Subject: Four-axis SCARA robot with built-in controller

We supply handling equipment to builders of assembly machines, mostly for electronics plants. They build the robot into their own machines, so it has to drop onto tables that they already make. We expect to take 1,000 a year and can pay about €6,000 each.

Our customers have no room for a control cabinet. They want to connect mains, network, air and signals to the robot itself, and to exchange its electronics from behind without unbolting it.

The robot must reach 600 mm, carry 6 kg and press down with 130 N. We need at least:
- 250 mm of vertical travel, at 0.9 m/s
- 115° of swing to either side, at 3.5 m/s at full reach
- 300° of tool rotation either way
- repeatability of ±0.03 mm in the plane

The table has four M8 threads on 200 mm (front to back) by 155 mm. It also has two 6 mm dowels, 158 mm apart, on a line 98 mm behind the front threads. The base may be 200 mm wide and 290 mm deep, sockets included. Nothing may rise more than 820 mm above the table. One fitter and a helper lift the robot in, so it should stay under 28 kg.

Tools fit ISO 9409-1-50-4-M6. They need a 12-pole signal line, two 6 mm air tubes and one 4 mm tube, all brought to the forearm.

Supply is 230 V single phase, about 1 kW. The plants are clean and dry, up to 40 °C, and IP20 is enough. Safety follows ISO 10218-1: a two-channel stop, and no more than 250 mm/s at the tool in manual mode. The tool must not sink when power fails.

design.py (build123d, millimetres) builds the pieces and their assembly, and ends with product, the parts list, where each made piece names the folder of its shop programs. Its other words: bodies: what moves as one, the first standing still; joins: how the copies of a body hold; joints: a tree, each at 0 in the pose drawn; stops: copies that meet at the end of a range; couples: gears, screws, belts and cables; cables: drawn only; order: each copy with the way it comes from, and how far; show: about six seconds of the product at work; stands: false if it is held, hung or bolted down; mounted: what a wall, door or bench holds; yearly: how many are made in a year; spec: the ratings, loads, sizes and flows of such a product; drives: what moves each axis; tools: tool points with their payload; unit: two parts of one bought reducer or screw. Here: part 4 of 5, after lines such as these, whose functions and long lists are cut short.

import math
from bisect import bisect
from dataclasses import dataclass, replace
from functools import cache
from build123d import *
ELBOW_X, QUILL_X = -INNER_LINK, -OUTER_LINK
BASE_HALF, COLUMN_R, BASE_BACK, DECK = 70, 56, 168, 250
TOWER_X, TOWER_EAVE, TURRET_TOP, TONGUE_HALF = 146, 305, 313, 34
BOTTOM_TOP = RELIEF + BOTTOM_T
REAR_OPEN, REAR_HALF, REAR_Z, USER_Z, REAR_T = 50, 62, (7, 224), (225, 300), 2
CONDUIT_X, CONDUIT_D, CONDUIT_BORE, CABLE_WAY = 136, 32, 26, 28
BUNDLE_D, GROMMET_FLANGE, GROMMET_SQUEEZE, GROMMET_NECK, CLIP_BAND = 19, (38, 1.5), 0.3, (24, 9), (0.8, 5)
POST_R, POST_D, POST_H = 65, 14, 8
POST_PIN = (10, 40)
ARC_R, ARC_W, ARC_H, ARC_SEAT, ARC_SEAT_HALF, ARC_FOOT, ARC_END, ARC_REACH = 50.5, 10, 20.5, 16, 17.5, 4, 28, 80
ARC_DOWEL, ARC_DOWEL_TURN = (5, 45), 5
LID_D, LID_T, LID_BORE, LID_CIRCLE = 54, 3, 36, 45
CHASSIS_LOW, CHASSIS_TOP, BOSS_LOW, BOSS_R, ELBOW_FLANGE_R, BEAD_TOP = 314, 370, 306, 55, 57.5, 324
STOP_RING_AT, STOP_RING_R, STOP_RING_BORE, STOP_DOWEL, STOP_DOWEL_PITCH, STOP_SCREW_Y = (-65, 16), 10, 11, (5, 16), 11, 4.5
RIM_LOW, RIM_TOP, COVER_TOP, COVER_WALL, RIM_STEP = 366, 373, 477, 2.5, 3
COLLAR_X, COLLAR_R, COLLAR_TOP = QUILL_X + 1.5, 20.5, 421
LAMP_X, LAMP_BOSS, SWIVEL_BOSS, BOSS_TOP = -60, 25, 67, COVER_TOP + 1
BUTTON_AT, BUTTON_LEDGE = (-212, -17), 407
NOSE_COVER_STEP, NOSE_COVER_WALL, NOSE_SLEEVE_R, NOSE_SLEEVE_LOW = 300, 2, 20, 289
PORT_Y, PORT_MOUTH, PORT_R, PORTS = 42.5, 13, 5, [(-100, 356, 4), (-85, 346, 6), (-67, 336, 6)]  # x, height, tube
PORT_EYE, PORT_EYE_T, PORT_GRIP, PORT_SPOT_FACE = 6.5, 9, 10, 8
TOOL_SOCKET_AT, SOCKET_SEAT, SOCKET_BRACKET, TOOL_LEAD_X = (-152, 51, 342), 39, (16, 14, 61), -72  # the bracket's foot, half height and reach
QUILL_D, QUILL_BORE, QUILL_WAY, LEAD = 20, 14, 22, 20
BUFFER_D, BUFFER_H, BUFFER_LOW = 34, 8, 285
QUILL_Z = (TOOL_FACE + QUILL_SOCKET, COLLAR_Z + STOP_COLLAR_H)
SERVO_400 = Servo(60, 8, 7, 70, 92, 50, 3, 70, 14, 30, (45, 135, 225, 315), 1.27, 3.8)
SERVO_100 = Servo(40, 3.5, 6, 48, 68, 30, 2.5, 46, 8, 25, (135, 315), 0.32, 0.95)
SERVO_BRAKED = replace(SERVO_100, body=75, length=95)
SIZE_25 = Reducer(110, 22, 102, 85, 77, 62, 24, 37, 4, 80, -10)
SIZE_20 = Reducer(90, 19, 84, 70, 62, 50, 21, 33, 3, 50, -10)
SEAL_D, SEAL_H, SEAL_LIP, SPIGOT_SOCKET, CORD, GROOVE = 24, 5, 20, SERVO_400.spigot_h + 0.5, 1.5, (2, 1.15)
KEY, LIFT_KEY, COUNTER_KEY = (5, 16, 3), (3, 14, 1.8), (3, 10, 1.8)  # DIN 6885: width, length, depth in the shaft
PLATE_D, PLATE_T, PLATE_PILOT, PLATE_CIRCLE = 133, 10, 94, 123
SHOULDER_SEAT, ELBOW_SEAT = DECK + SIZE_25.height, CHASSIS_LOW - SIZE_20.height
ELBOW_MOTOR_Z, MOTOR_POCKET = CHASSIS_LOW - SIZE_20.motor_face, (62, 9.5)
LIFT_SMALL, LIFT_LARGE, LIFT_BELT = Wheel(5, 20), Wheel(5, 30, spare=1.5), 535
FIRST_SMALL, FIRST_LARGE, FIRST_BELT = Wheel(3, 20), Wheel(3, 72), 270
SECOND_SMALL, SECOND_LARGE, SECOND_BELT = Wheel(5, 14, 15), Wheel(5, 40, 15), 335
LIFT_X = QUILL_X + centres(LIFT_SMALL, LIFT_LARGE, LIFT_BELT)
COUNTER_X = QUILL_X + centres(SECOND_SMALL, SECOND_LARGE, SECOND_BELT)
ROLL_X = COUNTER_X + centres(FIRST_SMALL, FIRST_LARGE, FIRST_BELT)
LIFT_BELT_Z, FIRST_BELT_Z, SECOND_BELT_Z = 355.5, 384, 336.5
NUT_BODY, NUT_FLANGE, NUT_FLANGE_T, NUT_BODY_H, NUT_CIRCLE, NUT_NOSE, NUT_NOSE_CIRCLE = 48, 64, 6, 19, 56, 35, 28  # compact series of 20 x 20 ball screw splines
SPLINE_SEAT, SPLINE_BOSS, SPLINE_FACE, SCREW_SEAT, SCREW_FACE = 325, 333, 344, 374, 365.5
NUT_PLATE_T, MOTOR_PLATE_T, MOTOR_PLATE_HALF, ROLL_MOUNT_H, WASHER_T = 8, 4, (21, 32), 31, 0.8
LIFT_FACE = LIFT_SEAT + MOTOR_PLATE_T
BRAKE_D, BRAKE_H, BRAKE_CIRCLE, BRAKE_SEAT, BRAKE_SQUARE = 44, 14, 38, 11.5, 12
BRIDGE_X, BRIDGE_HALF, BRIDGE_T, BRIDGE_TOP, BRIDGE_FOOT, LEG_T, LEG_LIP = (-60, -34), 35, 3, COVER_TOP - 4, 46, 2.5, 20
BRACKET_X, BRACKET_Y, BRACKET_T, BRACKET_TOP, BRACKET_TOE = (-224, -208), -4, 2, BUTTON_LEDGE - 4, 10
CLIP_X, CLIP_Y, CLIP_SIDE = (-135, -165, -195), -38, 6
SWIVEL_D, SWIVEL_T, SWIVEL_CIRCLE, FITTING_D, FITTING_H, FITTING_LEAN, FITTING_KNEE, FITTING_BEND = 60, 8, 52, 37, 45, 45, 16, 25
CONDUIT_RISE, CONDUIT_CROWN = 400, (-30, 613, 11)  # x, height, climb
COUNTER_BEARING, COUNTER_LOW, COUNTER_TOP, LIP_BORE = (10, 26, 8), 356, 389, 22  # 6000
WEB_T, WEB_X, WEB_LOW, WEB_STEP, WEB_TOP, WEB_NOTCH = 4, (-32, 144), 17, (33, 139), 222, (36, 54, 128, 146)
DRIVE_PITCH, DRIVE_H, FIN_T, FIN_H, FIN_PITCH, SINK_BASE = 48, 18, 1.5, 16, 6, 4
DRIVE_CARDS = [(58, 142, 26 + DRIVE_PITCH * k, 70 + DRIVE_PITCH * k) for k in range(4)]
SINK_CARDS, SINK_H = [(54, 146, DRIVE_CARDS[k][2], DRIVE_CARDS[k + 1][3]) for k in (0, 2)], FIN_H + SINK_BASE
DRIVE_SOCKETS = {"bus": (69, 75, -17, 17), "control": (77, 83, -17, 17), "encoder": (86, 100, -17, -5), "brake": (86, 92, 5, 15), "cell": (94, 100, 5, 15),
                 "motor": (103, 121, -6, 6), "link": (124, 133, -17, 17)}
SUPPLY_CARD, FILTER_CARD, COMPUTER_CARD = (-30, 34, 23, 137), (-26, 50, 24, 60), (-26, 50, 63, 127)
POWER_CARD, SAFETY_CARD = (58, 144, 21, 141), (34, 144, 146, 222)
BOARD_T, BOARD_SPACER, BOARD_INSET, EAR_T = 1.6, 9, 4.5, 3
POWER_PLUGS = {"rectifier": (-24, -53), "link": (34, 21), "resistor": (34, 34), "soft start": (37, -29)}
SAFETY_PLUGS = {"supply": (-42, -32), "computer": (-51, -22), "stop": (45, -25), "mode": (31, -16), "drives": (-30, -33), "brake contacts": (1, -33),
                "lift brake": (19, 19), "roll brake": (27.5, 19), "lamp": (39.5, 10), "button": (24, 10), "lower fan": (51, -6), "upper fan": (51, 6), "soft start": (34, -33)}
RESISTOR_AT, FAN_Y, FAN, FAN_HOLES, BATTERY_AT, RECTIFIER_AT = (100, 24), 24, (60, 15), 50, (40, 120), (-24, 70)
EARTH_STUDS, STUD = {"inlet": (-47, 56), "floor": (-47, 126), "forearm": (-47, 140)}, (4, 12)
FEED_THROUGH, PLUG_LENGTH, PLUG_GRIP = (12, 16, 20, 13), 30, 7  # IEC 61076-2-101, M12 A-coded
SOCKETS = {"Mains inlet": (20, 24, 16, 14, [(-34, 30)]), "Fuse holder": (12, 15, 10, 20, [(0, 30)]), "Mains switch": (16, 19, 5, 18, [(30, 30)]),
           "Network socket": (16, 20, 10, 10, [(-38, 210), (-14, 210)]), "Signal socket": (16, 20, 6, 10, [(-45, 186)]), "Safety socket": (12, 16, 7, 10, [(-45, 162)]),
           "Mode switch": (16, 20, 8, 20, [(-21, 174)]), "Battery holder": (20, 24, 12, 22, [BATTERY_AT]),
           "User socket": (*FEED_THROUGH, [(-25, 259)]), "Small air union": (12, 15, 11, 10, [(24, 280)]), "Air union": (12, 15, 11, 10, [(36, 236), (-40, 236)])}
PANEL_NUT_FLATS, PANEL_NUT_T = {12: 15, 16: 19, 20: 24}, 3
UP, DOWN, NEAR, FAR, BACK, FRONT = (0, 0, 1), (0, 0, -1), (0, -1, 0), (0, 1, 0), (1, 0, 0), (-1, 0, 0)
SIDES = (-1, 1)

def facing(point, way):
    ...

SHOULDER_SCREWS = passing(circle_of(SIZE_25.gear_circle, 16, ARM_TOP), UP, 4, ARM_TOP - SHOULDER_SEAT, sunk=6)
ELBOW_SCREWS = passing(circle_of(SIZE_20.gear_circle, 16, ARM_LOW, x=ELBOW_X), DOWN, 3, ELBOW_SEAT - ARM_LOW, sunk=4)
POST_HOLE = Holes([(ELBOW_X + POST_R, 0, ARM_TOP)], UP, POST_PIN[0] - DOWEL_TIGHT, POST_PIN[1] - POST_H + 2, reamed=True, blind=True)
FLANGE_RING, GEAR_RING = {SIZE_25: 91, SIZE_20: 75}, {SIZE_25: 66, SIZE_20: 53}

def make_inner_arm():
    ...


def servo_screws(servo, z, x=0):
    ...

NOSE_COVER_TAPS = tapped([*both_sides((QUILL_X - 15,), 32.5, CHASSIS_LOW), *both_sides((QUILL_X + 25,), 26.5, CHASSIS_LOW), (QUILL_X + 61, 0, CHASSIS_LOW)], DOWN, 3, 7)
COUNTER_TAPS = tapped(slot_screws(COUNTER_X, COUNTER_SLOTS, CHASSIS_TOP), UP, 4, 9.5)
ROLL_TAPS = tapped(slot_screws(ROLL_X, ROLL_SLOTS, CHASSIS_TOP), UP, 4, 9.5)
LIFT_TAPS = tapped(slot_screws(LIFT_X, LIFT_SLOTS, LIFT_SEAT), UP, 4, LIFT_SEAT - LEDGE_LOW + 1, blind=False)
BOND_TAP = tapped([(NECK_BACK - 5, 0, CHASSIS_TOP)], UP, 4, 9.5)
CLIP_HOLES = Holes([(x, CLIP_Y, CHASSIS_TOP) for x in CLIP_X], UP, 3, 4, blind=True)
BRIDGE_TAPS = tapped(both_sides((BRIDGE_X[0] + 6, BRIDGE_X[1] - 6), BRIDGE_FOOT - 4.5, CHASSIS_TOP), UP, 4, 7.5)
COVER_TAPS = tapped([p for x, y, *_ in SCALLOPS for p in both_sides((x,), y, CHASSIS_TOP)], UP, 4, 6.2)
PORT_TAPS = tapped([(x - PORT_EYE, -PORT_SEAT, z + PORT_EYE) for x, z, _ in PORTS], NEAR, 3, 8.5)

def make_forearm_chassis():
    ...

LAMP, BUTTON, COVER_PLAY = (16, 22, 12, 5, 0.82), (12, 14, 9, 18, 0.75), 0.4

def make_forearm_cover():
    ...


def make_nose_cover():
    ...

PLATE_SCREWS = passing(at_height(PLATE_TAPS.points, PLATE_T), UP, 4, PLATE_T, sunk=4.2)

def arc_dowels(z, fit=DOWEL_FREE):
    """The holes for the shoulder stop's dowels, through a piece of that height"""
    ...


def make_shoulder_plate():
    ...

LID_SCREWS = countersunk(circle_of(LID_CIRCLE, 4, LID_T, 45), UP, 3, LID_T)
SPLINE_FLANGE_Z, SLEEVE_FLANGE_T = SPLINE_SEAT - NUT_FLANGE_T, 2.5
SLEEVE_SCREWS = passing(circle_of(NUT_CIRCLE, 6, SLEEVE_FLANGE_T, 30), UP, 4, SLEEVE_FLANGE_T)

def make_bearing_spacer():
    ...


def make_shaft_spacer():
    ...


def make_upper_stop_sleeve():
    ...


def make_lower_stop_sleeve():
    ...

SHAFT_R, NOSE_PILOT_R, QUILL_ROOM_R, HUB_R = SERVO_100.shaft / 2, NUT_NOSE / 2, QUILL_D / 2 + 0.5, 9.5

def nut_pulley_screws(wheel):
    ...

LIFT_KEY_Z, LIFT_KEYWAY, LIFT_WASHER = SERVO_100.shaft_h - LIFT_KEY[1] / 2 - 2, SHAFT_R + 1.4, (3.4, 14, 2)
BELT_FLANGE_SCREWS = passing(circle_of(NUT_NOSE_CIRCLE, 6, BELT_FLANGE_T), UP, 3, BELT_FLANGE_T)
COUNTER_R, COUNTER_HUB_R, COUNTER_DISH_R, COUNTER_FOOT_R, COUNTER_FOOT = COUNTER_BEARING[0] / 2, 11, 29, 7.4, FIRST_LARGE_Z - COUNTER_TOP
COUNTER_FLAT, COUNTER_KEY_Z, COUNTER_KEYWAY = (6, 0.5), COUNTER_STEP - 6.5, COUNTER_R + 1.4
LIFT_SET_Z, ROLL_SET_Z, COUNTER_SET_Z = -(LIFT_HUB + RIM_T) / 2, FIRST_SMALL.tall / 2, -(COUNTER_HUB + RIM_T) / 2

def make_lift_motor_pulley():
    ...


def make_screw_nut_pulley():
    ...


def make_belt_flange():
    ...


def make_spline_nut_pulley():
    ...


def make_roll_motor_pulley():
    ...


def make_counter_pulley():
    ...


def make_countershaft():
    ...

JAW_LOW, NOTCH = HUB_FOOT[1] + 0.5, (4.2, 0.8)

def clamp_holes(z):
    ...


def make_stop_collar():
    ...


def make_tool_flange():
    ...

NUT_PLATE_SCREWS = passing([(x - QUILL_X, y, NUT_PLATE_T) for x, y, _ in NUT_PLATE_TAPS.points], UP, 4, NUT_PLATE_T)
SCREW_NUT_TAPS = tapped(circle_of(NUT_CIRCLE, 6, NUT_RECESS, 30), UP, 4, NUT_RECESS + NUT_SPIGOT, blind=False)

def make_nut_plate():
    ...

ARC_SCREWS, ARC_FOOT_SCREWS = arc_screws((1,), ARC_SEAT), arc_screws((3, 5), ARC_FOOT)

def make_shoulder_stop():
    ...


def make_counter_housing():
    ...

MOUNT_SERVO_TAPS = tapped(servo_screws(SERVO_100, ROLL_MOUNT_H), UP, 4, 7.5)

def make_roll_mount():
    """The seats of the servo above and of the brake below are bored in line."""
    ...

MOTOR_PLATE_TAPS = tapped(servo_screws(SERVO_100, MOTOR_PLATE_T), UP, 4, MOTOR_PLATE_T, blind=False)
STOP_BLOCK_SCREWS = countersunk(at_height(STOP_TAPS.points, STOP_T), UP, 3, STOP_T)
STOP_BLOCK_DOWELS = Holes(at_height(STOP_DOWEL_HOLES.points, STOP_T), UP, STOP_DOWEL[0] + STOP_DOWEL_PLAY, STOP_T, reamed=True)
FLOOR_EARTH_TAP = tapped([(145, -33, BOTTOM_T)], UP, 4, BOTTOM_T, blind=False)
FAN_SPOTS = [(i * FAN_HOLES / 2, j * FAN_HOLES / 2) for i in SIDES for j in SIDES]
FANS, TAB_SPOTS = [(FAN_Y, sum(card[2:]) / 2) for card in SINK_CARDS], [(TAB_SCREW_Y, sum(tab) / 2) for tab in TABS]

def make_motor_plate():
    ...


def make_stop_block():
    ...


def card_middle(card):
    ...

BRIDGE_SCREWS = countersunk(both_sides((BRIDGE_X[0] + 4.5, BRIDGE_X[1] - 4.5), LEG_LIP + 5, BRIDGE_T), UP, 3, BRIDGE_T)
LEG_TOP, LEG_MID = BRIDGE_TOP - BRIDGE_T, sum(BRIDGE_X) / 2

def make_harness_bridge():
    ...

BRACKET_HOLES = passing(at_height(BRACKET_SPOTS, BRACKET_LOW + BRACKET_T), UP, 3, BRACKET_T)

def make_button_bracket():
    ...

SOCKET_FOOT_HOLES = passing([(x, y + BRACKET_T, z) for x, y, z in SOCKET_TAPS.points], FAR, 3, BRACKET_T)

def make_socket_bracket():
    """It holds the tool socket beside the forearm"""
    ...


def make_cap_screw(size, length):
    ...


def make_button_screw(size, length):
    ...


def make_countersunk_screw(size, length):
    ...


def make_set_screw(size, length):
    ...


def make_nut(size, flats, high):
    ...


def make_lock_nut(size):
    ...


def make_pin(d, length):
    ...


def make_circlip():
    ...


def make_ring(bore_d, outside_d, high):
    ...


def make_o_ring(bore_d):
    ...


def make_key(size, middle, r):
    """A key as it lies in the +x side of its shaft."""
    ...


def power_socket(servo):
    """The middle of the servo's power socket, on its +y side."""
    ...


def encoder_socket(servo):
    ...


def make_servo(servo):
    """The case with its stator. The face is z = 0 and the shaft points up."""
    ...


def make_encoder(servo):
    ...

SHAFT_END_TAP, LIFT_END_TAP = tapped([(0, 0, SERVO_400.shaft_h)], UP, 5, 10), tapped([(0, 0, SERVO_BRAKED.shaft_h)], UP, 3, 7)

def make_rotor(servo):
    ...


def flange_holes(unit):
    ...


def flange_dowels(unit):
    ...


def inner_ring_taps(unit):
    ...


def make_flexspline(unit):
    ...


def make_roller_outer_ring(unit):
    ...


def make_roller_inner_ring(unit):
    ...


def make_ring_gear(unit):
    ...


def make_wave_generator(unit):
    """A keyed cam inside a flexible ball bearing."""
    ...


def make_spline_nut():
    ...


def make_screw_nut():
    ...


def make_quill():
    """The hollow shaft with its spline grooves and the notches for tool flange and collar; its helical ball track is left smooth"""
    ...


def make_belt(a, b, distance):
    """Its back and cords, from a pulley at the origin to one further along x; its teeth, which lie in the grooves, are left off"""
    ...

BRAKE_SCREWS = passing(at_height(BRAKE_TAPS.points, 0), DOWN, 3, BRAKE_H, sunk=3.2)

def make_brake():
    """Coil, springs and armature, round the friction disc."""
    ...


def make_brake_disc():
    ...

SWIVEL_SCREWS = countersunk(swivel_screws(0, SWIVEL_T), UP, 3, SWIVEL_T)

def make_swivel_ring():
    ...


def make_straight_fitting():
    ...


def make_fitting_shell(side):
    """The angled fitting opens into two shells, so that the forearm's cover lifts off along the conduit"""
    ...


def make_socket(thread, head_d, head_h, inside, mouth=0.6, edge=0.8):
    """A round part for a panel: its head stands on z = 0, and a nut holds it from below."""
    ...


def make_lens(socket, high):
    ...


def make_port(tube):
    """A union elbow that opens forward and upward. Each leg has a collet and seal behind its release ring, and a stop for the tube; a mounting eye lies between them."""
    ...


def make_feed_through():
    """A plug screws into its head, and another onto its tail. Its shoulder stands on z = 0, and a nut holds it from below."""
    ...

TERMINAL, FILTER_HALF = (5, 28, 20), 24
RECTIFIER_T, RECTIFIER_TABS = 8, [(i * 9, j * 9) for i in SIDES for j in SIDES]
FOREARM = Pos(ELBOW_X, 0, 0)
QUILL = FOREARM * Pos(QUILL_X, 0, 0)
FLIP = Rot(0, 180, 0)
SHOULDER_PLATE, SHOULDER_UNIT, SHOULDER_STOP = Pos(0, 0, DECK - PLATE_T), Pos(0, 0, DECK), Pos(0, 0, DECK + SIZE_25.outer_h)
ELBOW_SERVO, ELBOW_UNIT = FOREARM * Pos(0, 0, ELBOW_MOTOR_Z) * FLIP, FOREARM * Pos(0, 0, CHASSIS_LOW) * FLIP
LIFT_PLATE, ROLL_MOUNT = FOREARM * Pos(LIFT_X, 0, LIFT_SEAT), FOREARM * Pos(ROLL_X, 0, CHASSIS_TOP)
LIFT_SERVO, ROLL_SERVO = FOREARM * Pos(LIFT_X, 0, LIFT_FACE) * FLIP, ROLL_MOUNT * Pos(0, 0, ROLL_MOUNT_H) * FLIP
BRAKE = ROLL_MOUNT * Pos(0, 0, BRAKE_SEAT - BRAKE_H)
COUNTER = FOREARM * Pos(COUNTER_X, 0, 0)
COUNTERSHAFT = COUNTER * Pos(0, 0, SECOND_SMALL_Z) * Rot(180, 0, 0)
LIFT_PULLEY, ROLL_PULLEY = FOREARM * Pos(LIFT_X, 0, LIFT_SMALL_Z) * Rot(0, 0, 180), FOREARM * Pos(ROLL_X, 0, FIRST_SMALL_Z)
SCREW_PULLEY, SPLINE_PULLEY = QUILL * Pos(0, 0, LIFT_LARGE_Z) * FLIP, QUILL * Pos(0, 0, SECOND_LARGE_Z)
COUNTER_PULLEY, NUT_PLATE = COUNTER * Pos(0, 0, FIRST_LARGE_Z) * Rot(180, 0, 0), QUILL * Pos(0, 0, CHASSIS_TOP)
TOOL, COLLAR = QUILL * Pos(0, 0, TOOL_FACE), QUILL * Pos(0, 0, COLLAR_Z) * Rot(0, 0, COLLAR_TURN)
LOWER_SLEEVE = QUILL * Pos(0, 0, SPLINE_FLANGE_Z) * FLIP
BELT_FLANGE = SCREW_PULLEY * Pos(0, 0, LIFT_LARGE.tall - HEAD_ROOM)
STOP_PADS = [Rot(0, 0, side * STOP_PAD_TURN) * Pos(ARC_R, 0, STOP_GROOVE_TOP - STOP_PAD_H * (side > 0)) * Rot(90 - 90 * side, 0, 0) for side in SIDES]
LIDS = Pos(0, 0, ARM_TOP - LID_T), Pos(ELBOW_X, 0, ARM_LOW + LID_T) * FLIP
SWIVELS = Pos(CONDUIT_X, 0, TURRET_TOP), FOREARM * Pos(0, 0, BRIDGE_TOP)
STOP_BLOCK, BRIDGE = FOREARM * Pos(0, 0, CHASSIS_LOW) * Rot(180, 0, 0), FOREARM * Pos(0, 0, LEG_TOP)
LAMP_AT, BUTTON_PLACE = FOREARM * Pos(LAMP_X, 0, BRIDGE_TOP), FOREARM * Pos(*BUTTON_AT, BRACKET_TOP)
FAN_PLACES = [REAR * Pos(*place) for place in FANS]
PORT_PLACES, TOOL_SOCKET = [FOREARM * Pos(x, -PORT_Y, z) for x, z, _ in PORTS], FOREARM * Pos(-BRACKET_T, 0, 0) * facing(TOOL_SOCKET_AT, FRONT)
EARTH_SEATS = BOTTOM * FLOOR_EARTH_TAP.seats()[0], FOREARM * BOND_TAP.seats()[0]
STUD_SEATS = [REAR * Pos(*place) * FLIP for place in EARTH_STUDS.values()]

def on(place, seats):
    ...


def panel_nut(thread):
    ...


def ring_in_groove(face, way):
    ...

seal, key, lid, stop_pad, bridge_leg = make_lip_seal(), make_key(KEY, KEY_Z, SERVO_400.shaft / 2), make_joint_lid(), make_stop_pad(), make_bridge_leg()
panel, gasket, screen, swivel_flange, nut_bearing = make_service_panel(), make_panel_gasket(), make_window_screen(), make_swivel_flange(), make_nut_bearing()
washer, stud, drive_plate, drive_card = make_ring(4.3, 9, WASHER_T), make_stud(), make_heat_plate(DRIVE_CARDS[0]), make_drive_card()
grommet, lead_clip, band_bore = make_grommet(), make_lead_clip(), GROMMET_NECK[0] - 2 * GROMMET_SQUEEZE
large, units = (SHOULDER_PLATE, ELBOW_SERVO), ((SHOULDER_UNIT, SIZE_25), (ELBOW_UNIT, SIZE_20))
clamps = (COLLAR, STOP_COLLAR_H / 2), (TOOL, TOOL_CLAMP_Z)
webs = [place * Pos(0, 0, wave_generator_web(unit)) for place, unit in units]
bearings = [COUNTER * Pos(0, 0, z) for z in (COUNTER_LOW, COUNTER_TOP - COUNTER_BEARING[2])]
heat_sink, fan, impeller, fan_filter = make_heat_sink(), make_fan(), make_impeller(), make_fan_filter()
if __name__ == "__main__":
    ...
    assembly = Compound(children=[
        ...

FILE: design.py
        *[place * FLIP * impeller for place in FAN_PLACES],  # Fan impeller
        *[place * Pos(0, 0, REAR_T) * fan_filter for place in FAN_PLACES],  # Fan filter
        *[place * Pos(*spot, REAR_T + 4) * make_button_screw(3, 25) for place in FAN_PLACES for spot in FAN_SPOTS],  # Fan screw
        *[place * Pos(*spot, -FAN[1] - 2.4) * make_nut(3, 5.5, 2.4) for place in FAN_PLACES for spot in FAN_SPOTS],  # Fan nut
        # Shoulder and elbow
        SHOULDER_PLATE * make_shoulder_plate(),  # Shoulder plate-1
        *[seat * make_cap_screw(4, 14) for seat in on(SHOULDER_PLATE, PLATE_SCREWS.seats())],  # Shoulder plate screw
        *[place * make_servo(SERVO_400) for place in large],  # Large servo
        *[place * make_encoder(SERVO_400) for place in large],  # Large encoder
        *[place * make_rotor(SERVO_400) for place in large],  # Large rotor
        *[place * facing(p, DOWN) * make_cap_screw(4, 12) for place in large for p in servo_screws(SERVO_400, -SERVO_400.flange)],  # Large servo screw
        *[place * Pos(0, 0, SPIGOT_SOCKET) * seal for place in large],  # Lip seal
        *[place * key for place in large],  # Shaft key
        *[web * make_ring(5.3, 10, 1) for web in webs],  # End washer
        *[web * Pos(0, 0, 1) * make_cap_screw(5, 12) for web in webs],  # End screw
        SHOULDER_UNIT * make_flexspline(SIZE_25),  # Shoulder flexspline-1
        SHOULDER_UNIT * make_roller_outer_ring(SIZE_25),  # Shoulder outer ring-1
        SHOULDER_UNIT * make_roller_inner_ring(SIZE_25),  # Shoulder inner ring-1
        SHOULDER_UNIT * make_ring_gear(SIZE_25),  # Shoulder ring gear-1
        SHOULDER_UNIT * make_wave_generator(SIZE_25),  # Shoulder wave generator-1
        ring_in_groove(DECK, -1) * make_o_ring(FLANGE_RING[SIZE_25]),  # Shoulder flange O-ring-1
        ring_in_groove(SHOULDER_SEAT, 1) * make_o_ring(GEAR_RING[SIZE_25]),  # Shoulder gear O-ring-1
        *[seat * make_cap_screw(4, 30) for seat in on(SHOULDER_UNIT, flange_holes(SIZE_25).seats())[3:-3]],  # Shoulder flange screw
        SHOULDER_STOP * make_shoulder_stop(),  # Shoulder stop-1
        *[seat * make_cap_screw(4, 45) for seat in on(SHOULDER_STOP, ARC_SCREWS.seats())],  # Shoulder stop screw
        *[seat * make_cap_screw(4, 35) for seat in on(SHOULDER_STOP, ARC_FOOT_SCREWS.seats())],  # Stop foot screw
        *[seat * make_pin(*ARC_DOWEL) for seat in on(SHOULDER_STOP, arc_dowels(ARC_SEAT).seats(-1 - ARC_DOWEL[1]))],  # Shoulder stop dowel
        *[seat * make_cap_screw(4, 35) for seat in SHOULDER_SCREWS.seats()],  # Shoulder gear screw
        Location() * make_inner_arm(),  # Inner arm-1
        *[place * stop_pad for place in STOP_PADS],  # Stop pad
        *[place * lid for place in LIDS],  # Joint lid
        *[place * ring_in_groove(0, -1) * make_o_ring(LID_BORE) for place in LIDS],  # Lid O-ring
        *[place * seat * make_countersunk_screw(3, 8) for place in LIDS for seat in LID_SCREWS.seats()],  # Lid screw
        POST_HOLE.seats(POST_H - POST_PIN[1])[0] * make_pin(*POST_PIN),  # Stop post-1
        POST_HOLE.seats()[0] * make_ring(POST_PIN[0] + 0.04, POST_D, POST_H),  # Post buffer-1
        ELBOW_UNIT * make_flexspline(SIZE_20),  # Elbow flexspline-1
        ELBOW_UNIT * make_roller_outer_ring(SIZE_20),  # Elbow outer ring-1
        ELBOW_UNIT * make_roller_inner_ring(SIZE_20),  # Elbow inner ring-1
        ELBOW_UNIT * make_ring_gear(SIZE_20),  # Elbow ring gear-1
        ELBOW_UNIT * make_wave_generator(SIZE_20),  # Elbow wave generator-1
        FOREARM * ring_in_groove(CHASSIS_LOW, 1) * make_o_ring(FLANGE_RING[SIZE_20]),  # Elbow flange O-ring-1
        FOREARM * ring_in_groove(ELBOW_SEAT, -1) * make_o_ring(GEAR_RING[SIZE_20]),  # Elbow gear O-ring-1
        *[seat * make_cap_screw(3, 25) for seat in on(ELBOW_UNIT, flange_holes(SIZE_20).seats())],  # Elbow flange screw
        *[seat * make_cap_screw(3, 40) for seat in ELBOW_SCREWS.seats()],  # Elbow gear screw
        # Forearm
        FOREARM * make_forearm_chassis(),  # Forearm chassis-1
        STOP_BLOCK * make_stop_block(),  # Stop block-1
        *[seat * make_countersunk_screw(3, 12) for seat in on(STOP_BLOCK, STOP_BLOCK_SCREWS.seats())],  # Stop block screw
        *[seat * make_pin(*STOP_DOWEL) for seat in on(STOP_BLOCK, STOP_BLOCK_DOWELS.seats(-STOP_DOWEL[1]))],  # Stop block dowel
        LIFT_PLATE * make_motor_plate(),  # Motor plate-1
        LIFT_SERVO * make_servo(SERVO_BRAKED),  # Braked servo-1
        LIFT_SERVO * make_encoder(SERVO_BRAKED),  # Braked encoder-1
        LIFT_SERVO * make_rotor(SERVO_BRAKED),  # Braked rotor-1
        *[seat * make_cap_screw(4, 10) for seat in on(LIFT_PLATE, MOTOR_PLATE_TAPS.seats(SERVO_100.flange))],  # Braked servo screw
        *[seat * make_cap_screw(4, 12) for seat in on(FOREARM, LIFT_TAPS.seats(MOTOR_PLATE_T + WASHER_T))],  # Lift plate screw
        LIFT_PULLEY * make_lift_motor_pulley(),  # Lift motor pulley-1
        LIFT_PULLEY * facing((0.5 - SHAFT_R - 6, 0, LIFT_SET_Z), FRONT) * make_set_screw(4, 6),  # Lift pulley screw-1
        LIFT_SERVO * make_key(LIFT_KEY, LIFT_KEY_Z, SHAFT_R),  # Lift key-1
        LIFT_SERVO * LIFT_END_TAP.seats()[0] * make_ring(*LIFT_WASHER),  # Lift end washer-1
        LIFT_SERVO * LIFT_END_TAP.seats(LIFT_WASHER[2])[0] * make_cap_screw(3, 8),  # Lift end screw-1
        QUILL * Pos(0, 0, LIFT_BELT_Z) * make_belt(LIFT_LARGE, LIFT_SMALL, LIFT_X - QUILL_X),  # Lift belt-1
        ROLL_MOUNT * make_roll_mount(),  # Roll mount-1
        ROLL_SERVO * make_servo(SERVO_100),  # Small servo-1
        ROLL_SERVO * make_encoder(SERVO_100),  # Small encoder-1
        ROLL_SERVO * make_rotor(SERVO_100),  # Small rotor-1
        *[seat * make_cap_screw(4, 12) for seat in on(ROLL_MOUNT, MOUNT_SERVO_TAPS.seats(SERVO_100.flange))],  # Small servo screw
        *[seat * make_cap_screw(4, 12) for seat in on(FOREARM, ROLL_TAPS.seats(MOTOR_PLATE_T + WASHER_T))],  # Roll mount screw
        *[seat * washer for taps in (LIFT_TAPS, COUNTER_TAPS, ROLL_TAPS) for seat in on(FOREARM, taps.seats(MOTOR_PLATE_T))],  # Slot washer
        BRAKE * make_brake(),  # Brake-1
        BRAKE * make_brake_disc(),  # Brake disc-1
        *[seat * make_cap_screw(3, 16) for seat in on(BRAKE, BRAKE_SCREWS.seats())],  # Brake screw
        ROLL_PULLEY * make_roll_motor_pulley(),  # Roll motor pulley-1
        ROLL_PULLEY * facing((SHAFT_R - 0.5 + 4, 0, ROLL_SET_Z), BACK) * make_set_screw(3, 4),  # Roll pulley screw-1
        COUNTER * Pos(0, 0, FIRST_BELT_Z) * make_belt(FIRST_LARGE, FIRST_SMALL, ROLL_X - COUNTER_X),  # First roll belt-1
        COUNTER_PULLEY * make_counter_pulley(),  # Counter pulley-1
        COUNTER_PULLEY * facing((COUNTER_FLAT[1] - COUNTER_R - 6, 0, COUNTER_SET_Z), FRONT) * make_set_screw(3, 6),  # Counter pulley screw-1
        COUNTERSHAFT * make_countershaft(),  # Countershaft-1
        COUNTERSHAFT * make_key(COUNTER_KEY, COUNTER_KEY_Z, COUNTER_R),  # Counter key-1
        COUNTER * Pos(0, 0, CHASSIS_TOP) * make_counter_housing(),  # Counter housing-1
        *[place * make_ring(COUNTER_BEARING[0], 15.1, COUNTER_BEARING[2]) for place in bearings],  # Bearing inner ring
        *[place * make_ring(15.2, *COUNTER_BEARING[1:]) for place in bearings],  # Bearing outer ring
        bearings[0] * Pos(0, 0, COUNTER_BEARING[2]) * make_bearing_spacer(),  # Bearing spacer-1

        bearings[0] * Pos(0, 0, COUNTER_BEARING[2]) * make_shaft_spacer(),  # Shaft spacer-1
        COUNTER * Pos(0, 0, COUNTER_TOP) * make_circlip(),  # Circlip-1
        *[seat * make_button_screw(4, 12) for seat in on(FOREARM, COUNTER_TAPS.seats(MOTOR_PLATE_T + WASHER_T))],  # Counter housing screw
        QUILL * Pos(0, 0, SECOND_BELT_Z) * make_belt(SECOND_LARGE, SECOND_SMALL, COUNTER_X - QUILL_X),  # Second roll belt-1
        QUILL * Pos(0, 0, SPLINE_FLANGE_Z) * nut_bearing,  # Spline nut bearing-1
        QUILL * Pos(0, 0, SPLINE_FLANGE_Z) * make_spline_nut(),  # Spline nut-1
        LOWER_SLEEVE * make_lower_stop_sleeve(),  # Lower stop sleeve-1
        *[seat * make_button_screw(4, 16) for seat in on(LOWER_SLEEVE, SLEEVE_SCREWS.seats())],  # Spline flange screw
        SPLINE_PULLEY * make_spline_nut_pulley(),  # Spline nut pulley-1
        *[seat * make_cap_screw(3, 14) for seat in on(SPLINE_PULLEY, nut_pulley_screws(SECOND_LARGE).seats())],  # Spline pulley screw
        NUT_PLATE * make_nut_plate(),  # Nut plate-1
        *[seat * make_cap_screw(4, 16) for seat in on(NUT_PLATE, NUT_PLATE_SCREWS.seats())],  # Nut plate screw
        QUILL * Pos(0, 0, SCREW_SEAT) * nut_bearing,  # Screw nut bearing-1
        QUILL * Pos(0, 0, SCREW_SEAT) * make_screw_nut(),  # Screw nut-1
        *[seat * make_cap_screw(4, 12) for seat in on(NUT_PLATE, SCREW_NUT_TAPS.seats(NUT_FLANGE_T))],  # Screw flange screw
        SCREW_PULLEY * make_screw_nut_pulley(),  # Screw nut pulley-1
        BELT_FLANGE * make_belt_flange(),  # Belt flange-1
        *[seat * make_cap_screw(3, 16) for seat in on(BELT_FLANGE, BELT_FLANGE_SCREWS.seats())],  # Screw pulley screw
        QUILL * Pos(0, 0, SCREW_SEAT + NUT_BODY_H) * make_upper_stop_sleeve(),  # Upper stop sleeve-1
        *[QUILL * Pos(0, 0, z) * make_ring(QUILL_WAY, BUFFER_D, BUFFER_H) for z in (COLLAR_TOP, BUFFER_LOW)],  # Quill buffer
        QUILL * Pos(0, 0, QUILL_Z[0]) * make_quill(),  # Quill-1
        COLLAR * make_stop_collar(),  # Stop collar-1
        TOOL * make_tool_flange(),  # Tool flange-1
        *[place * clamp_holes(z)[0].seats()[0] * make_cap_screw(4, 12) for place, z in clamps],  # Clamp screw
        *[place * facing((NOTCH[1] - QUILL_D / 2 - 8, 0, z), FRONT) * make_set_screw(4, 8) for place, z in clamps],  # Quill set screw
        PORT_PLACES[0] * make_port(PORTS[0][2]),  # Short air elbow-1
        PORT_PLACES[1] * make_port(PORTS[1][2]),  # Middle air elbow-1
        PORT_PLACES[2] * make_port(PORTS[2][2]),  # Long air elbow-1
        *[seat * make_button_screw(3, 16) for seat in on(FOREARM, PORT_TAPS.seats(PORT_EYE_T))],  # Air elbow screw
        FOREARM * make_socket_bracket(),  # Socket bracket-1
        *[seat * make_button_screw(3, 8) for seat in on(FOREARM, SOCKET_FOOT_HOLES.seats())],  # Socket bracket screw
        TOOL_SOCKET * make_feed_through(),  # Tool socket-1
        TOOL_SOCKET * Pos(0, 0, -BRACKET_T - PANEL_NUT_T) * panel_nut(FEED_THROUGH[0]),  # Tool socket nut-1
        *[FOREARM * Pos(LEG_MID, 0, 0) * Rot(0, 0, turn) * Pos(-LEG_MID, 0, 0) * bridge_leg for turn in (0, 180)],  # Bridge leg
        *[seat * make_cap_screw(4, 8) for seat in on(FOREARM, BRIDGE_TAPS.seats(LEG_T))],  # Leg screw
        BRIDGE * make_harness_bridge(),  # Harness bridge-1
        *[seat * make_countersunk_screw(3, 12) for seat in on(BRIDGE, BRIDGE_SCREWS.seats())],  # Bridge screw
        *[seat * FLIP * make_lock_nut(3) for seat in on(BRIDGE, BRIDGE_SCREWS.seats(-BRIDGE_T - LEG_T))],  # Bridge nut
        *[place * grommet for place in SWIVELS],  # Harness grommet
        *[place * Pos(0, 0, 0.5 - GROMMET_NECK[1]) * make_ring(band_bore, band_bore + 2 * CLIP_BAND[0], CLIP_BAND[1]) for place in SWIVELS],  # Harness band
        *[seat * lead_clip for seat in on(FOREARM, CLIP_HOLES.seats())],  # Lead clip
        *[seat * make_ring(4.3, 8, WASHER_T) for seat in (*EARTH_SEATS, *STUD_SEATS)],  # Earth washer
        EARTH_SEATS[0] * Pos(0, 0, WASHER_T) * make_cap_screw(4, 5),  # Floor earth screw-1
        EARTH_SEATS[1] * Pos(0, 0, WASHER_T) * make_cap_screw(4, 8),  # Forearm earth screw-1
        FOREARM * make_forearm_cover(),  # Forearm cover-1
        *[seat * make_button_screw(4, 8) for seat in on(FOREARM, COVER_TAPS.seats(RIM_TOP - CHASSIS_TOP))],  # Cover screw
        LAMP_AT * make_socket(*LAMP),  # Lamp-1
        LAMP_AT * make_lens(LAMP, 9.5),  # Lamp lens-1
        FOREARM * make_button_bracket(),  # Button bracket-1
        *[seat * make_cap_screw(3, 8) for seat in on(FOREARM, BRACKET_HOLES.seats())],  # Bracket screw
        BUTTON_PLACE * make_socket(*BUTTON),  # Release button-1
        BUTTON_PLACE * make_lens(BUTTON, 2),  # Button cap-1
        BUTTON_PLACE * Pos(0, 0, -BRACKET_T - PANEL_NUT_T) * panel_nut(BUTTON[0]),  # Button nut-1
        QUILL * make_nose_cover(),  # Nose cover-1
        *[seat * make_cap_screw(3, 8) for seat in on(FOREARM, NOSE_COVER_TAPS.seats(NOSE_COVER_WALL))],  # Nose screw
        SWIVELS[0] * swivel_flange,  # Base swivel-1
        SWIVELS[0] * make_straight_fitting(),  # Straight fitting-1
        SWIVELS[1] * swivel_flange,  # Forearm swivel-1
        SWIVELS[1] * make_swivel_ring(),  # Swivel ring-1
        SWIVELS[1] * make_fitting_shell(1),  # Angled fitting-1
        SWIVELS[1] * make_fitting_shell(-1),  # Fitting shell-1
        *[seat * make_countersunk_screw(3, 12) for seat in on(SWIVELS[0], SWIVEL_SCREWS.seats())],  # Base swivel screw
        *[seat * make_countersunk_screw(3, 12) for seat in on(SWIVELS[1], SWIVEL_SCREWS.seats())],  # Forearm swivel screw
    ])


# ---------------------------------------------------------------- cables and air tubes

MOTOR, SIGNAL, AIR, MAINS, NETWORK = "#e8731a plastic", "#3f8f4a plastic", "#4a90d9 plastic", "#8a5a3a plastic", "#d9c94a plastic"
LEAD_GREY, NEUTRAL, EARTH, LINK, RETURN = "#707074 plastic", "#2f55b5 plastic", "#9fc93a plastic", "#c0281e plastic", "#202022 plastic"
AC, DC, BEND = (MAINS, NEUTRAL), (LINK, RETURN), 3.1
LUG = BASE_BACK - 7
# Where each lead lies in the bundle: toward the inside of the arch, and toward the far side; and the height at which it joins the bundle in the tower
LANES = {"elbow motor": (3.7, 5.9, 246), "elbow encoder": (6.9, 2.8, 235), "lift motor": (-1.3, 6.8, 233), "lift encoder": (-5.4, 5.1, 226),
         "roll motor": (1, 1.6, 243), "roll encoder": (-7.3, 1.5, 220), "lift brake": (-3, 2.1, 222), "roll brake": (-3, -1, 235),
         "button": (-0.1, -2.2, 227), "user": (6.7, -1.8, 286), "earth": (4.5, 1, 226), "lamp plus": (-8.8, -0.6, 230), "lamp minus": (-7.9, 4.1, 225),
         "small air": (-7, -2.5, 280), "first air": (-3.1, -5.6, 234), "second air": (2.9, -5.8, 235)}
PANEL_INSIDE, DRIVE_Y, PLUG_Y = BASE_BACK + REAR_T - 10, WEB_T / 2 + SINK_H + DRIVE_H, -WEB_T / 2 - BOARD_SPACER - BOARD_T - 7
COMPUTER_Y, TERMINAL_PLUGS = -WEB_T / 2 - 23, ("rectifier", "link", "resistor", "drives")


def stop(body, point, way):
    return [body, [round(v, 1) for v in point], [round(v, 3) for v in Vector(way).normalized()]]


def laid(body, d, corners, shift=0):
    """Stops along straight runs between corners, which are rounded to the cable's bend radius."""
    points = [Vector(corner) + Vector(shift, 0) for corner in corners]
    ways = [(b - a).normalized() for a, b in zip(points, points[1:])]
    stops = [(points[0], ways[0])]
    for corner, before, after in zip(points[1:], ways, ways[1:]):
        run = BEND * d * math.tan(math.radians(before.get_angle(after)) / 2)
        stops += [(corner - before * run, before), (corner + after * run, after)]
    stops.append((points[-1], ways[-1]))
    return [stop(body, *pair) for pair, following in zip(stops, [*stops[1:], None]) if not following or (following[0] - pair[0]).length > 1]


def arch(across=0, outward=0, inside=True):
    """Stops of the conduit, or of a cable that lies in it so far off its middle."""
    lean = math.radians(FITTING_LEAN)
    slant, knee = Vector(math.sin(lean), 0, math.cos(lean)), Vector(ELBOW_X, 0, BRIDGE_TOP + FITTING_KNEE)
    run, grip = FITTING_BEND * math.tan(lean / 2), FITTING_H - 15
    x, z, climb = CONDUIT_CROWN
    line = [("base", Vector(CONDUIT_X, 0, TURRET_TOP + grip), Vector(UP)), ("base", Vector(CONDUIT_X, 0, CONDUIT_RISE), Vector(UP)),
            ("inner arm", Vector(x, 0, z), Vector(FRONT).rotate(Axis.Y, climb)),
            ("swivel", knee + slant * FITTING_H, -slant), ("swivel", knee + slant * grip, -slant)]
    line += [("swivel", knee + slant * run, -slant), ("swivel", knee - Vector(0, 0, run), Vector(DOWN))] * inside
    return [stop(body, point + Vector(0, across, 0) + Vector(FAR).cross(way) * outward, way) for body, point, way in line]


def in_base(d, finish, *corners):
    return {"d": d, "finish": finish, "through": laid("base", d, corners)}


def two_cores(finishes, apart, *corners):
    return [in_base(2, finish, *(Vector(corner) + Vector(apart) * side / 2 for corner in corners)) for finish, side in zip(finishes, SIDES)]


def in_conduit(d, finish, lane, base, split, forearm):
    """From the base to the forearm, where it leaves the bundle at the height split."""
    inward, across, joins = LANES[lane]
    below = laid("base", d, [*base, (CONDUIT_X - inward, across, joins), (CONDUIT_X - inward, across, TURRET_TOP)])
    beyond = laid("forearm", d, [(inward, across, BRIDGE_TOP), (inward, across, split), *forearm], ELBOW_X)
    return {"d": d, "finish": finish, "through": below + arch(across, -inward) + beyond[1:]}


def riser(x, z, y, start):
    """Straight out of a plug at (x, start, z) to the depth y."""
    return [(x, start, z), (x, y, z)]


def drive_plug(k, name, y, along=(0, 0)):
    x0, x1, low, high = DRIVE_SOCKETS[name]
    return riser((x0 + x1) / 2 + along[0], card_middle(DRIVE_CARDS[k])[1] + (low + high) / 2 + along[1], y, DRIVE_Y)


def board_plug(card, plugs, name, y, along=(1, 0)):
    (x, z), (u, v) = card_middle(card), plugs[name]
    return riser(x + u + along[0], z + v + along[1], y, PLUG_Y - 5 * (name in TERMINAL_PLUGS))


def power_plug(*place):
    return board_plug(POWER_CARD, POWER_PLUGS, *place)


def safety_plug(*place):
    return board_plug(SAFETY_CARD, SAFETY_PLUGS, *place)


def computer_plug(u, v, y):
    x, z = card_middle(COMPUTER_CARD)
    return riser(x + u, z + v, y, COMPUTER_Y)


def panel_plug(name, x, k=0, start=PANEL_INSIDE):
    y, z = SOCKETS[name][-1][k]
    return [(start, y, z), (x, y, z)]


def rising(plug, z):
    """On from a plug, straight up to that height."""
    return [*plug, (*plug[-1][:2], z)]


def forearm_cables():
    def servo_plug(x, face, socket, rise=0):
        return x + 6, socket.Y, face - socket.Z + rise

    lift, roll = (LIFT_X, LIFT_FACE), (ROLL_X, CHASSIS_TOP + ROLL_MOUNT_H)
    lift_power, lift_brake = (servo_plug(*lift, power_socket(SERVO_BRAKED), rise) for rise in (2.5, -4))
    lift_encoder = servo_plug(*lift, encoder_socket(SERVO_BRAKED))
    roll_power, roll_encoder = (servo_plug(*roll, socket(SERVO_100)) for socket in (power_socket, encoder_socket))
    elbow_power, elbow_encoder = power_socket(SERVO_400), encoder_socket(SERVO_400)

    def motor(k, z):
        return rising(drive_plug(k, "motor", 56, (5.5 * (k - 2), 0)), z)

    def encoder(k, z):
        return rising(drive_plug(k, "encoder", 53, (4.5 * (k - 2), 0)), z)

    def level(plug, x):
        return [(x, *plug[1:]), plug]

    def into_port(k, z):
        """Down through the deck, and home in an elbow's collet."""
        x, low, _ = PORTS[k]
        return [(x, -PORT_Y, z), (x, -PORT_Y, low + PORT_MOUTH - PORT_GRIP)]

    (stud_x, _, _), stud, tail = BOND_TAP.points[0], EARTH_STUDS["forearm"], FEED_THROUGH[3] + PLUG_LENGTH - PLUG_GRIP
    lamp_z, brake_x, brake_z, clip_z = BRIDGE_TOP - LAMP[3] + 0.6, ROLL_X + BRAKE_D / 2 + 1, CHASSIS_TOP + 6, CHASSIS_TOP + CLIP_SIDE / 2
    button_x, button_y, button_z = BUTTON_AT[0] + 2, BUTTON_AT[1] - 4, BRACKET_TOP - BUTTON[3] + 3
    tool_x, tool_y, tool_z = TOOL_SOCKET_AT
    return [
        in_conduit(5, MOTOR, "elbow motor", motor(2, 230), 454, [(2, elbow_power.Y, 424), (2, elbow_power.Y, ELBOW_MOTOR_Z - elbow_power.Z + 7)]),
        in_conduit(4, SIGNAL, "elbow encoder", encoder(2, 242), 446, [(4, elbow_encoder.Y, 430), (4, elbow_encoder.Y, ELBOW_MOTOR_Z - elbow_encoder.Z + 4)]),
        in_conduit(5, MOTOR, "lift motor", motor(1, 226), 442, level(lift_power, -30)),
        in_conduit(4, SIGNAL, "lift encoder", encoder(1, 234), 451, level(lift_encoder, -34)),
        in_conduit(3, LEAD_GREY, "lift brake", rising(safety_plug("lift brake", -42), 229), 434, level(lift_brake, -34)),
        in_conduit(5, MOTOR, "roll motor", motor(3, 226), 427, [(-30, 25, 423), (-72, 25, 423), *level(roll_power, -91)]),
        in_conduit(4, SIGNAL, "roll encoder", encoder(3, 233), 446, [(-36, 23, 447), (-72, 23, 447), *level(roll_encoder, -90)]),
        in_conduit(3, LEAD_GREY, "roll brake", rising(safety_plug("roll brake", -44), 226), 438,
                   [(-45, -22, 403), (brake_x, -29, 399), (brake_x, -35, brake_z), (brake_x, -4, brake_z)]),
        # The tool's lead and the tubes each have a loop behind the user panel
        in_conduit(5, LEAD_GREY, "user", [*panel_plug("User socket", 115, 0, BASE_BACK + REAR_T - tail), (106, 6, 266)], 433,
                   [(-14, -8, 418), (-32, 8, 421), (-42, 26, 412), (TOOL_LEAD_X, 25, 403), (TOOL_LEAD_X, PORT_Y, 382), (TOOL_LEAD_X, PORT_Y, 339),
                    (-105, tool_y, tool_z), (tool_x - BRACKET_T + tail, tool_y, tool_z)]),
        in_conduit(4, AIR, "small air", [*panel_plug("Small air union", 146), (150, 25, 246), (150, -6, 247)], 450,
                   [(-34, -26, 449), (-94, -26, 450), *into_port(0, 382)]),
        in_conduit(6, AIR, "first air", [*panel_plug("Air union", 145, 0), (125, 34, 223), (79, 33, 224), (81, -25, 229)], 443,
                   [(-34, -24, 441), (-86, -26, 440), *into_port(1, 379)]),
        in_conduit(6, AIR, "second air", [*panel_plug("Air union", 132, 1), (107, -48, 227), (79, -59, 218), (78, -4, 239)], 434,
                   [(-32, -28, 431), (-63, -26, 429), *into_port(2, 383)]),
        *(in_conduit(1.2, finish, lane, rising(safety_plug("lamp", -39, (1.25 * (1 + side), 0)), 220), 459,
                     [(-27, 2 * side, 459), (-36, 2 * side, lamp_z), (LAMP_X + 6, 2 * side, lamp_z)])
          for finish, lane, side in zip(DC, ("lamp plus", "lamp minus"), SIDES)),
        # Its service loop lies behind the near hatch, and reaches 100 mm further than the controller draws out
        in_conduit(2, EARTH, "earth", [(LUG, *stud), (156, -32, 140), (144, -54, 129), (66, -52, 142), (66, -57, 215), (162, -57, 221)], 432,
                   [(stud_x, 0, 428), (stud_x, 0, CHASSIS_TOP + 4.8)]),
        # Three clips keep the release button's lead on the deck, clear of belt and pulley
        in_conduit(3, LEAD_GREY, "button", rising(safety_plug("button", -55, (4, 0)), 225), 432,
                   [(-36, -31, 415), (-72, -24, 414), (-108, -27, 398), (-122, CLIP_Y, clip_z), (-204, CLIP_Y, clip_z), (button_x, -34, button_z),
                    (button_x, button_y, button_z)])]


def base_cables():
    power, encoder = power_socket(SERVO_400), encoder_socket(SERVO_400)
    power_z, encoder_z = DECK - PLATE_T + power.Z, DECK - PLATE_T + encoder.Z
    (inlet, z), (fuse, _), (switch, _) = (SOCKETS[name][-1][0] for name in ("Mains inlet", "Fuse holder", "Mains switch"))
    filter_x, filter_y = [card_middle(FILTER_CARD)[0] + side * (FILTER_HALF + TERMINAL[0]) for side in SIDES], -18
    (near, low), _, _, (far, high) = ((RECTIFIER_AT[0] + y, RECTIFIER_AT[1] + rise) for y, rise in RECTIFIER_TABS)
    (floor_x, floor_y, _), (cell_y, cell_z), (mode_y, mode_z) = FLOOR_EARTH_TAP.points[0], BATTERY_AT, SOCKETS["Mode switch"][-1][0]
    chains = [in_base(d, finish, *drive_plug(k, name, y, (x, 13)), *drive_plug(k + 1, name, y, (x, -13))[::-1]) for k in range(3)
              for d, finish, name, x, y in ((2, LINK, "link", -2.5, 47), (2, RETURN, "link", 2.5, 47), (3, LEAD_GREY, "control", 0, 50), (3, NETWORK, "bus", 0, 50))]
    backup = []
    for k in range(len(DRIVE_CARDS)):
        plug, y = drive_plug(k, "cell", 45), cell_y + 2 * k - 3
        backup.append(in_base(1.5, LINK, (148, y, cell_z), (143, y, cell_z), (137 + 2 * (k % 2), 45, plug[0][2] - 2), (123, 45, plug[0][2] - 1), *plug[::-1]))
    return [
        in_base(5, MOTOR, (6, power.Y, power_z), (17, power.Y, power_z), (66, 37, 56), (46, 55, 15), *drive_plug(0, "motor", 56)[::-1]),
        in_base(4, SIGNAL, (6, encoder.Y, encoder_z), (35, encoder.Y, encoder_z), (25, 43, 137), (53, 29, 46), (60, 51, 14), *drive_plug(0, "encoder", 53)[::-1]),
        # Mains
        in_base(2, MAINS, (159, inlet + 9, z), (157, fuse - 5, z)),
        in_base(2, MAINS, (154, fuse + 5, z), (156, switch - 7, z)),
        in_base(2, NEUTRAL, (156, inlet, z - 4), (149, inlet, z - 4), (149, switch - 4, z - 4), (152, switch, z - 4)),
        in_base(2, EARTH, (156, inlet - 3, z + 4), (149, inlet - 3, z + 4), (137, *EARTH_STUDS["inlet"]), (LUG, *EARTH_STUDS["inlet"])),
        *two_cores(AC, (0, 2, 2.5), (158, switch - 5, z + 5), (158, 10, 36), (149, -10, 41), (159, -32, 49), (132, -38, 46), (66, -42, 45), (52, filter_y, 50),
                   (filter_x[1], filter_y, 50)),
        in_base(2, MAINS, (filter_x[1], filter_y, 37), (52, filter_y, 37), (66, -44, 40), (138, -46, 40), (153, -44, low), (153, near - 3, low)),
        in_base(2, NEUTRAL, (filter_x[1], filter_y, 32), (52, filter_y, 32), (66, -47, 37), (134, -50, 43), (144, -40, high + 9), (151, far, high + 9), (151, far, high)),
        *two_cores(AC, (0, 0, 8), (filter_x[0], filter_y, 48), (-39, filter_y, 48), (-39, 18, 48), (SUPPLY_CARD[0], 18, 48)),
        # The floor's earth wire lies in a service loop on the bottom plate
        in_base(2, EARTH, (LUG, *EARTH_STUDS["floor"]), (156, -58, 124), (148, -50, 104), (136, -59, 28), (127, -41, 18), (20, -41, 10), (20, -24, 10),
                (128, -35, 14), (floor_x, floor_y, 25), (floor_x, floor_y, BOTTOM_TOP + 4.8)),
        # Link
        in_base(2, LINK, (153, near - 3, high), (150, -45, high), (140, -38, 38), *power_plug("rectifier", -40, (7.6, 0))[::-1]),
        in_base(2, RETURN, (153, far, low), (153, far, 52), (150, -30, 49), (132, -42, 26), *power_plug("rectifier", -44, (0, 0))[::-1]),
        *two_cores(DC, (3, 0, -3), *power_plug("link", -47, (0, -3.8)), (151, -17, 106), (151, 26, 106), (142, 50, 103), *drive_plug(1, "link", 50)[::-1]),
        # The resistor's leads pass under the chassis, so that it slides out over them
        *two_cores(DC, (3, 0, 2), *power_plug("resistor", -36, (0, 3.8)), (132, -35, 88), (122, -30, 17), (148, -8, 15), (151, 13, 17), (136, RESISTOR_AT[1], 17),
                   (RESISTOR_AT[0] + 24, RESISTOR_AT[1], 17)),
        in_base(2, LEAD_GREY, *safety_plug("soft start", -30), (128, -32, 130), (128, -30, 72), *power_plug("soft start", -28, (0, 1))[::-1]),
        # 24 V, stop circuit and networks
        *two_cores(DC, (3, 0, -1), (29, 18, SUPPLY_CARD[3] - 3), (29, 18, 141), (37, 8, 140), (38, -29, 142), *safety_plug("supply", -27, (2, 0))[::-1]),
        in_base(4, LEAD_GREY, *safety_plug("computer", -40, (0, 11)), *computer_plug(21, -2, -40)[::-1]),
        in_base(4, LEAD_GREY, *safety_plug("drives", -49, (12, 0)), (43, -30, 137), (54, 41, 123), *drive_plug(2, "control", 63)[::-1]),
        in_base(2, LEAD_GREY, *safety_plug("brake contacts", -29), (74, -30, 140), (51, -22, 141), (51, 36, 140), (52, 46, 102), *drive_plug(1, "brake", 47, (0, -4))[::-1]),
        in_base(2, LEAD_GREY, *safety_plug("brake contacts", -32, (6, 0)), (74, -33, 144), (47, -24, 144), (47, 32, 144), (52, 46, 198),
                *drive_plug(3, "brake", 47, (0, -4))[::-1]),
        in_base(4, LEAD_GREY, *safety_plug("stop", -45, (1, 4)), *panel_plug("Safety socket", 152)[:1]),
        in_base(3, LEAD_GREY, *safety_plug("mode", -38, (1, 6)), (153, -38, mode_z), (153, mode_y - 7, mode_z)),
        *(in_base(1.5, finish, *safety_plug(name, -26, (0, 2.5 * k)), (148 + 2 * k, -24, turn + 2.5 * k), (157 + 2 * k, -12, turn), (157 + 2 * k, -12, height),
                  (157 + 2 * k, FAN_Y - FAN[0] / 2, height))
          for name, turn, height in (("lower fan", 160, FANS[0][1] + 18), ("upper fan", 194, FANS[1][1] + 14)) for k, finish in enumerate(DC)),
        in_base(4, LEAD_GREY, *computer_plug(21, -22, -44), (52, -45, 120), (70, -48, 180), *panel_plug("Signal socket", 140)[::-1]),
        in_base(3, NETWORK, *computer_plug(20, 22, -38), (44, -33, 143), (41, 43, 132), (45, 40, 169), *drive_plug(3, "bus", 53, (0, 13))[::-1]),
        in_base(4, NETWORK, *computer_plug(0, 22, -43), (42, -45, 197), (110, -48, 204), *panel_plug("Network socket", 144, 0)[::-1]),
        in_base(4, NETWORK, *computer_plug(-20, 22, -44), (29, -44, 212), (128, -36, 213), *panel_plug("Network socket", 150, 1)[::-1]),
        *chains, *backup]


def harness():
    return [{"d": CONDUIT_D, "finish": "#202022 plastic", "through": arch(inside=False)}, *forearm_cables(), *base_cables()]


# ---------------------------------------------------------------- product

WHITE, STEEL, BLACK, ALUMINIUM, ZINC = "#f2f2f0 paint", "steel", "black plastic", "aluminium", "zinc steel"
CAST, BAR, SHEET = "aluminium A356", "aluminium 6061-T6", "aluminium 5052-H32"

MADE = {
    "Base": (CAST, WHITE), "Turret cover": (CAST, WHITE), "Inner arm": (CAST, WHITE), "Forearm chassis": (CAST, WHITE),
    "Forearm cover": ("PC-ABS", "#f2f2f0 plastic"), "Nose cover": ("PC-ABS", "#f2f2f0 plastic"),
    "Front cover": (BAR, WHITE), "Stop pad": (SHEET, ALUMINIUM),
    "Service panel": (SHEET, WHITE), "Panel gasket": ("foam", "#d8d4c4 plastic"), "Connector panel": ("steel DC01", WHITE), "Bottom plate": ("steel DC01", ZINC),
    "Electronics chassis": (SHEET, ALUMINIUM), "Harness bridge": ("mild steel S235", ZINC), "Bridge leg": ("mild steel S235", ZINC),
    "Chassis rail": (BAR, ALUMINIUM), "Button bracket": ("steel DC01", ZINC), "Upper stop sleeve": (BAR, ALUMINIUM), "Lower stop sleeve": (BAR, WHITE),
    "Window screen": ("steel DC01", "#18181a paint"), "Motor plate": ("mild steel S235", ZINC), "Stop block": ("mild steel S235", "blackened steel"),
    "Power board": ("FR4", "green plastic"), "Safety board": ("FR4", "green plastic"),
    "Shoulder plate": (BAR, WHITE), "Joint lid": (BAR, WHITE), "Nut plate": (BAR, ALUMINIUM), "Counter housing": (BAR, ALUMINIUM),
    "Roll mount": (BAR, ALUMINIUM), "Bearing spacer": (BAR, ALUMINIUM), "Shaft spacer": (BAR, ALUMINIUM),
    "Shoulder stop": ("cast steel", "blackened steel"), "Countershaft": ("steel C45", "blackened steel"),
    "Lift motor pulley": (BAR, ALUMINIUM), "Screw nut pulley": (BAR, ALUMINIUM), "Roll motor pulley": ("steel C45", "blackened steel"), "Counter pulley": (BAR, ALUMINIUM),
    "Spline nut pulley": (BAR, ALUMINIUM), "Stop collar": ("stainless steel 303", "stainless steel"), "Tool flange": ("stainless steel 303", "stainless steel"),
    "Belt flange": (BAR, ALUMINIUM), "Heat sink": ("aluminium 6063-T6", ALUMINIUM), "User panel": ("steel DC01", WHITE), "Socket bracket": ("steel DC01", ZINC)}
STANDARD = {
    "Turret screw": "ISO4762 M4x12", "Service panel screw": "ISO10642 M3x10", "Front cover screw": "ISO10642 M3x16", "Bottom screw": "ISO10642 M3x8",
    "Chassis screw": "ISO4762 M4x8", "Tab screw": "ISO7380 M4x12", "Tab nut": "ISO10511 M4", "Module screw": "ISO4762 M3x6", "Board screw": "ISO4762 M3x14",
    "Resistor screw": "ISO4762 M3x6", "Connector panel screw": "ISO7380 M4x8", "Earth stud": "STUD M4x12", "Earth nut": "ISO10511 M4",
    "Floor earth screw": "ISO4762 M4x5", "Forearm earth screw": "ISO4762 M4x8", "Rectifier screw": "ISO7380 M4x16", "Rectifier nut": "ISO4032 M4",
    "Fan screw": "ISO7380 M3x25", "Fan nut": "ISO4032 M3", "Shoulder plate screw": "ISO4762 M4x14", "Large servo screw": "ISO4762 M4x12",
    "End washer": "ISO7089 M5", "End screw": "ISO4762 M5x12", "Shoulder flange screw": "ISO4762 M4x30", "Shoulder stop screw": "ISO4762 M4x45",
    "Stop foot screw": "ISO4762 M4x35", "Shoulder gear screw": "ISO4762 M4x35", "Lid screw": "ISO10642 M3x8", "Lift end screw": "ISO4762 M3x8",
    "Elbow flange screw": "ISO4762 M3x25", "Elbow gear screw": "ISO4762 M3x40", "Stop block screw": "ISO10642 M3x12",
    "Drive screw": "ISO4762 M3x30", "Air elbow screw": "ISO7380 M3x16", "Socket bracket screw": "ISO7380 M3x8",
    "Braked servo screw": "ISO4762 M4x10", "Small servo screw": "ISO4762 M4x12", "Lift plate screw": "ISO4762 M4x12", "Roll mount screw": "ISO4762 M4x12",
    "Lift pulley screw": "ISO4026 M4x6", "Brake screw": "ISO4762 M3x16", "Slot washer": "ISO7089 M4",
    "Roll pulley screw": "ISO4026 M3x4", "Counter pulley screw": "ISO4026 M3x6", "Counter housing screw": "ISO7380 M4x12", "Spline flange screw": "ISO7380 M4x16",
    "Spline pulley screw": "ISO4762 M3x14", "Nut plate screw": "ISO4762 M4x16", "Screw flange screw": "ISO4762 M4x12", "Screw pulley screw": "ISO4762 M3x16",
    "Clamp screw": "ISO4762 M4x12", "Quill set screw": "ISO4026 M4x8", "Leg screw": "ISO4762 M4x8", "Bracket screw": "ISO4762 M3x8",
    "Bridge screw": "ISO10642 M3x12", "Bridge nut": "ISO10511 M3", "Cover screw": "ISO7380 M4x8", "Nose screw": "ISO4762 M3x8",
    "Base swivel screw": "ISO10642 M3x12", "Forearm swivel screw": "ISO10642 M3x12", "Bearing inner ring": "BEARING 6000", "Bearing outer ring": "BEARING 6000",
    "Lid O-ring": f"ORING {LID_BORE}x{CORD}",
    **{f"{joint} {place} O-ring": f"ORING {bores[unit]}x{CORD}" for joint, unit in (("Shoulder", SIZE_25), ("Elbow", SIZE_20))
       for place, bores in (("flange", FLANGE_RING), ("gear", GEAR_RING))}}


def bought(name, finish, grams, material=STEEL, threads=None):
    return {"bought": name, "finish": finish, "material": material, "grams": grams, **({"threads": threads} if threads else {})}


def fine_thread(d, male, length=7, mouth=0):
    """A shank reaches down from z = 0 and a nut stands on it; a socket's thread reaches down from its mouth."""
    return [{"male": male, "d": d, "pitch": 1, "from": [0, 0, mouth], "to": [0, 0, mouth - length if male or mouth else length]}]


def dowel(size):
    d, length = size
    return bought(f"hardened dowel pin ISO 8734 {d} m6 x {length}", STEEL, round(d * d * length * 0.00615, 1))


def feed_through():
    thread, _, head_h, inside = FEED_THROUGH
    return bought("12-pin M12 panel feed-through for tool signals, for a plug at each end", "nickel", 24, "brass",
                  fine_thread(thread, True, inside) + fine_thread(thread, False, PLUG_GRIP, head_h))


def reducer(joint, unit, size, grams):
    name = f"strain wave reducer, hat type, size {size}, {unit.ratio}:1, with crossed roller bearing{' and two dowel holes' * bool(flange_dowels(unit))}"
    return {f"{joint} {part}": bought(name, STEEL, weight, threads=inner_ring_taps(unit).threads() if part == "inner ring" else None)
            for part, weight in zip(("flexspline", "outer ring", "inner ring", "ring gear", "wave generator"), grams)}


def servo(size, watts, grams, threads=None, brake=""):
    name = f"AC servo motor 200 V {watts} W, 6000 rpm, with 23 bit absolute encoder{brake}"
    return {f"{size} servo": bought(name, "#2a2a2c paint", grams[0]), f"{size} encoder": bought(name, BLACK, grams[1], "PA6"),
            f"{size} rotor": bought(name, STEEL, grams[2], threads=threads)}


def panel_part(piece, name, finish, grams):
    return {piece: bought(name, finish, grams, "PA6" if finish == BLACK else "brass", fine_thread(SOCKETS[piece][0], True))}
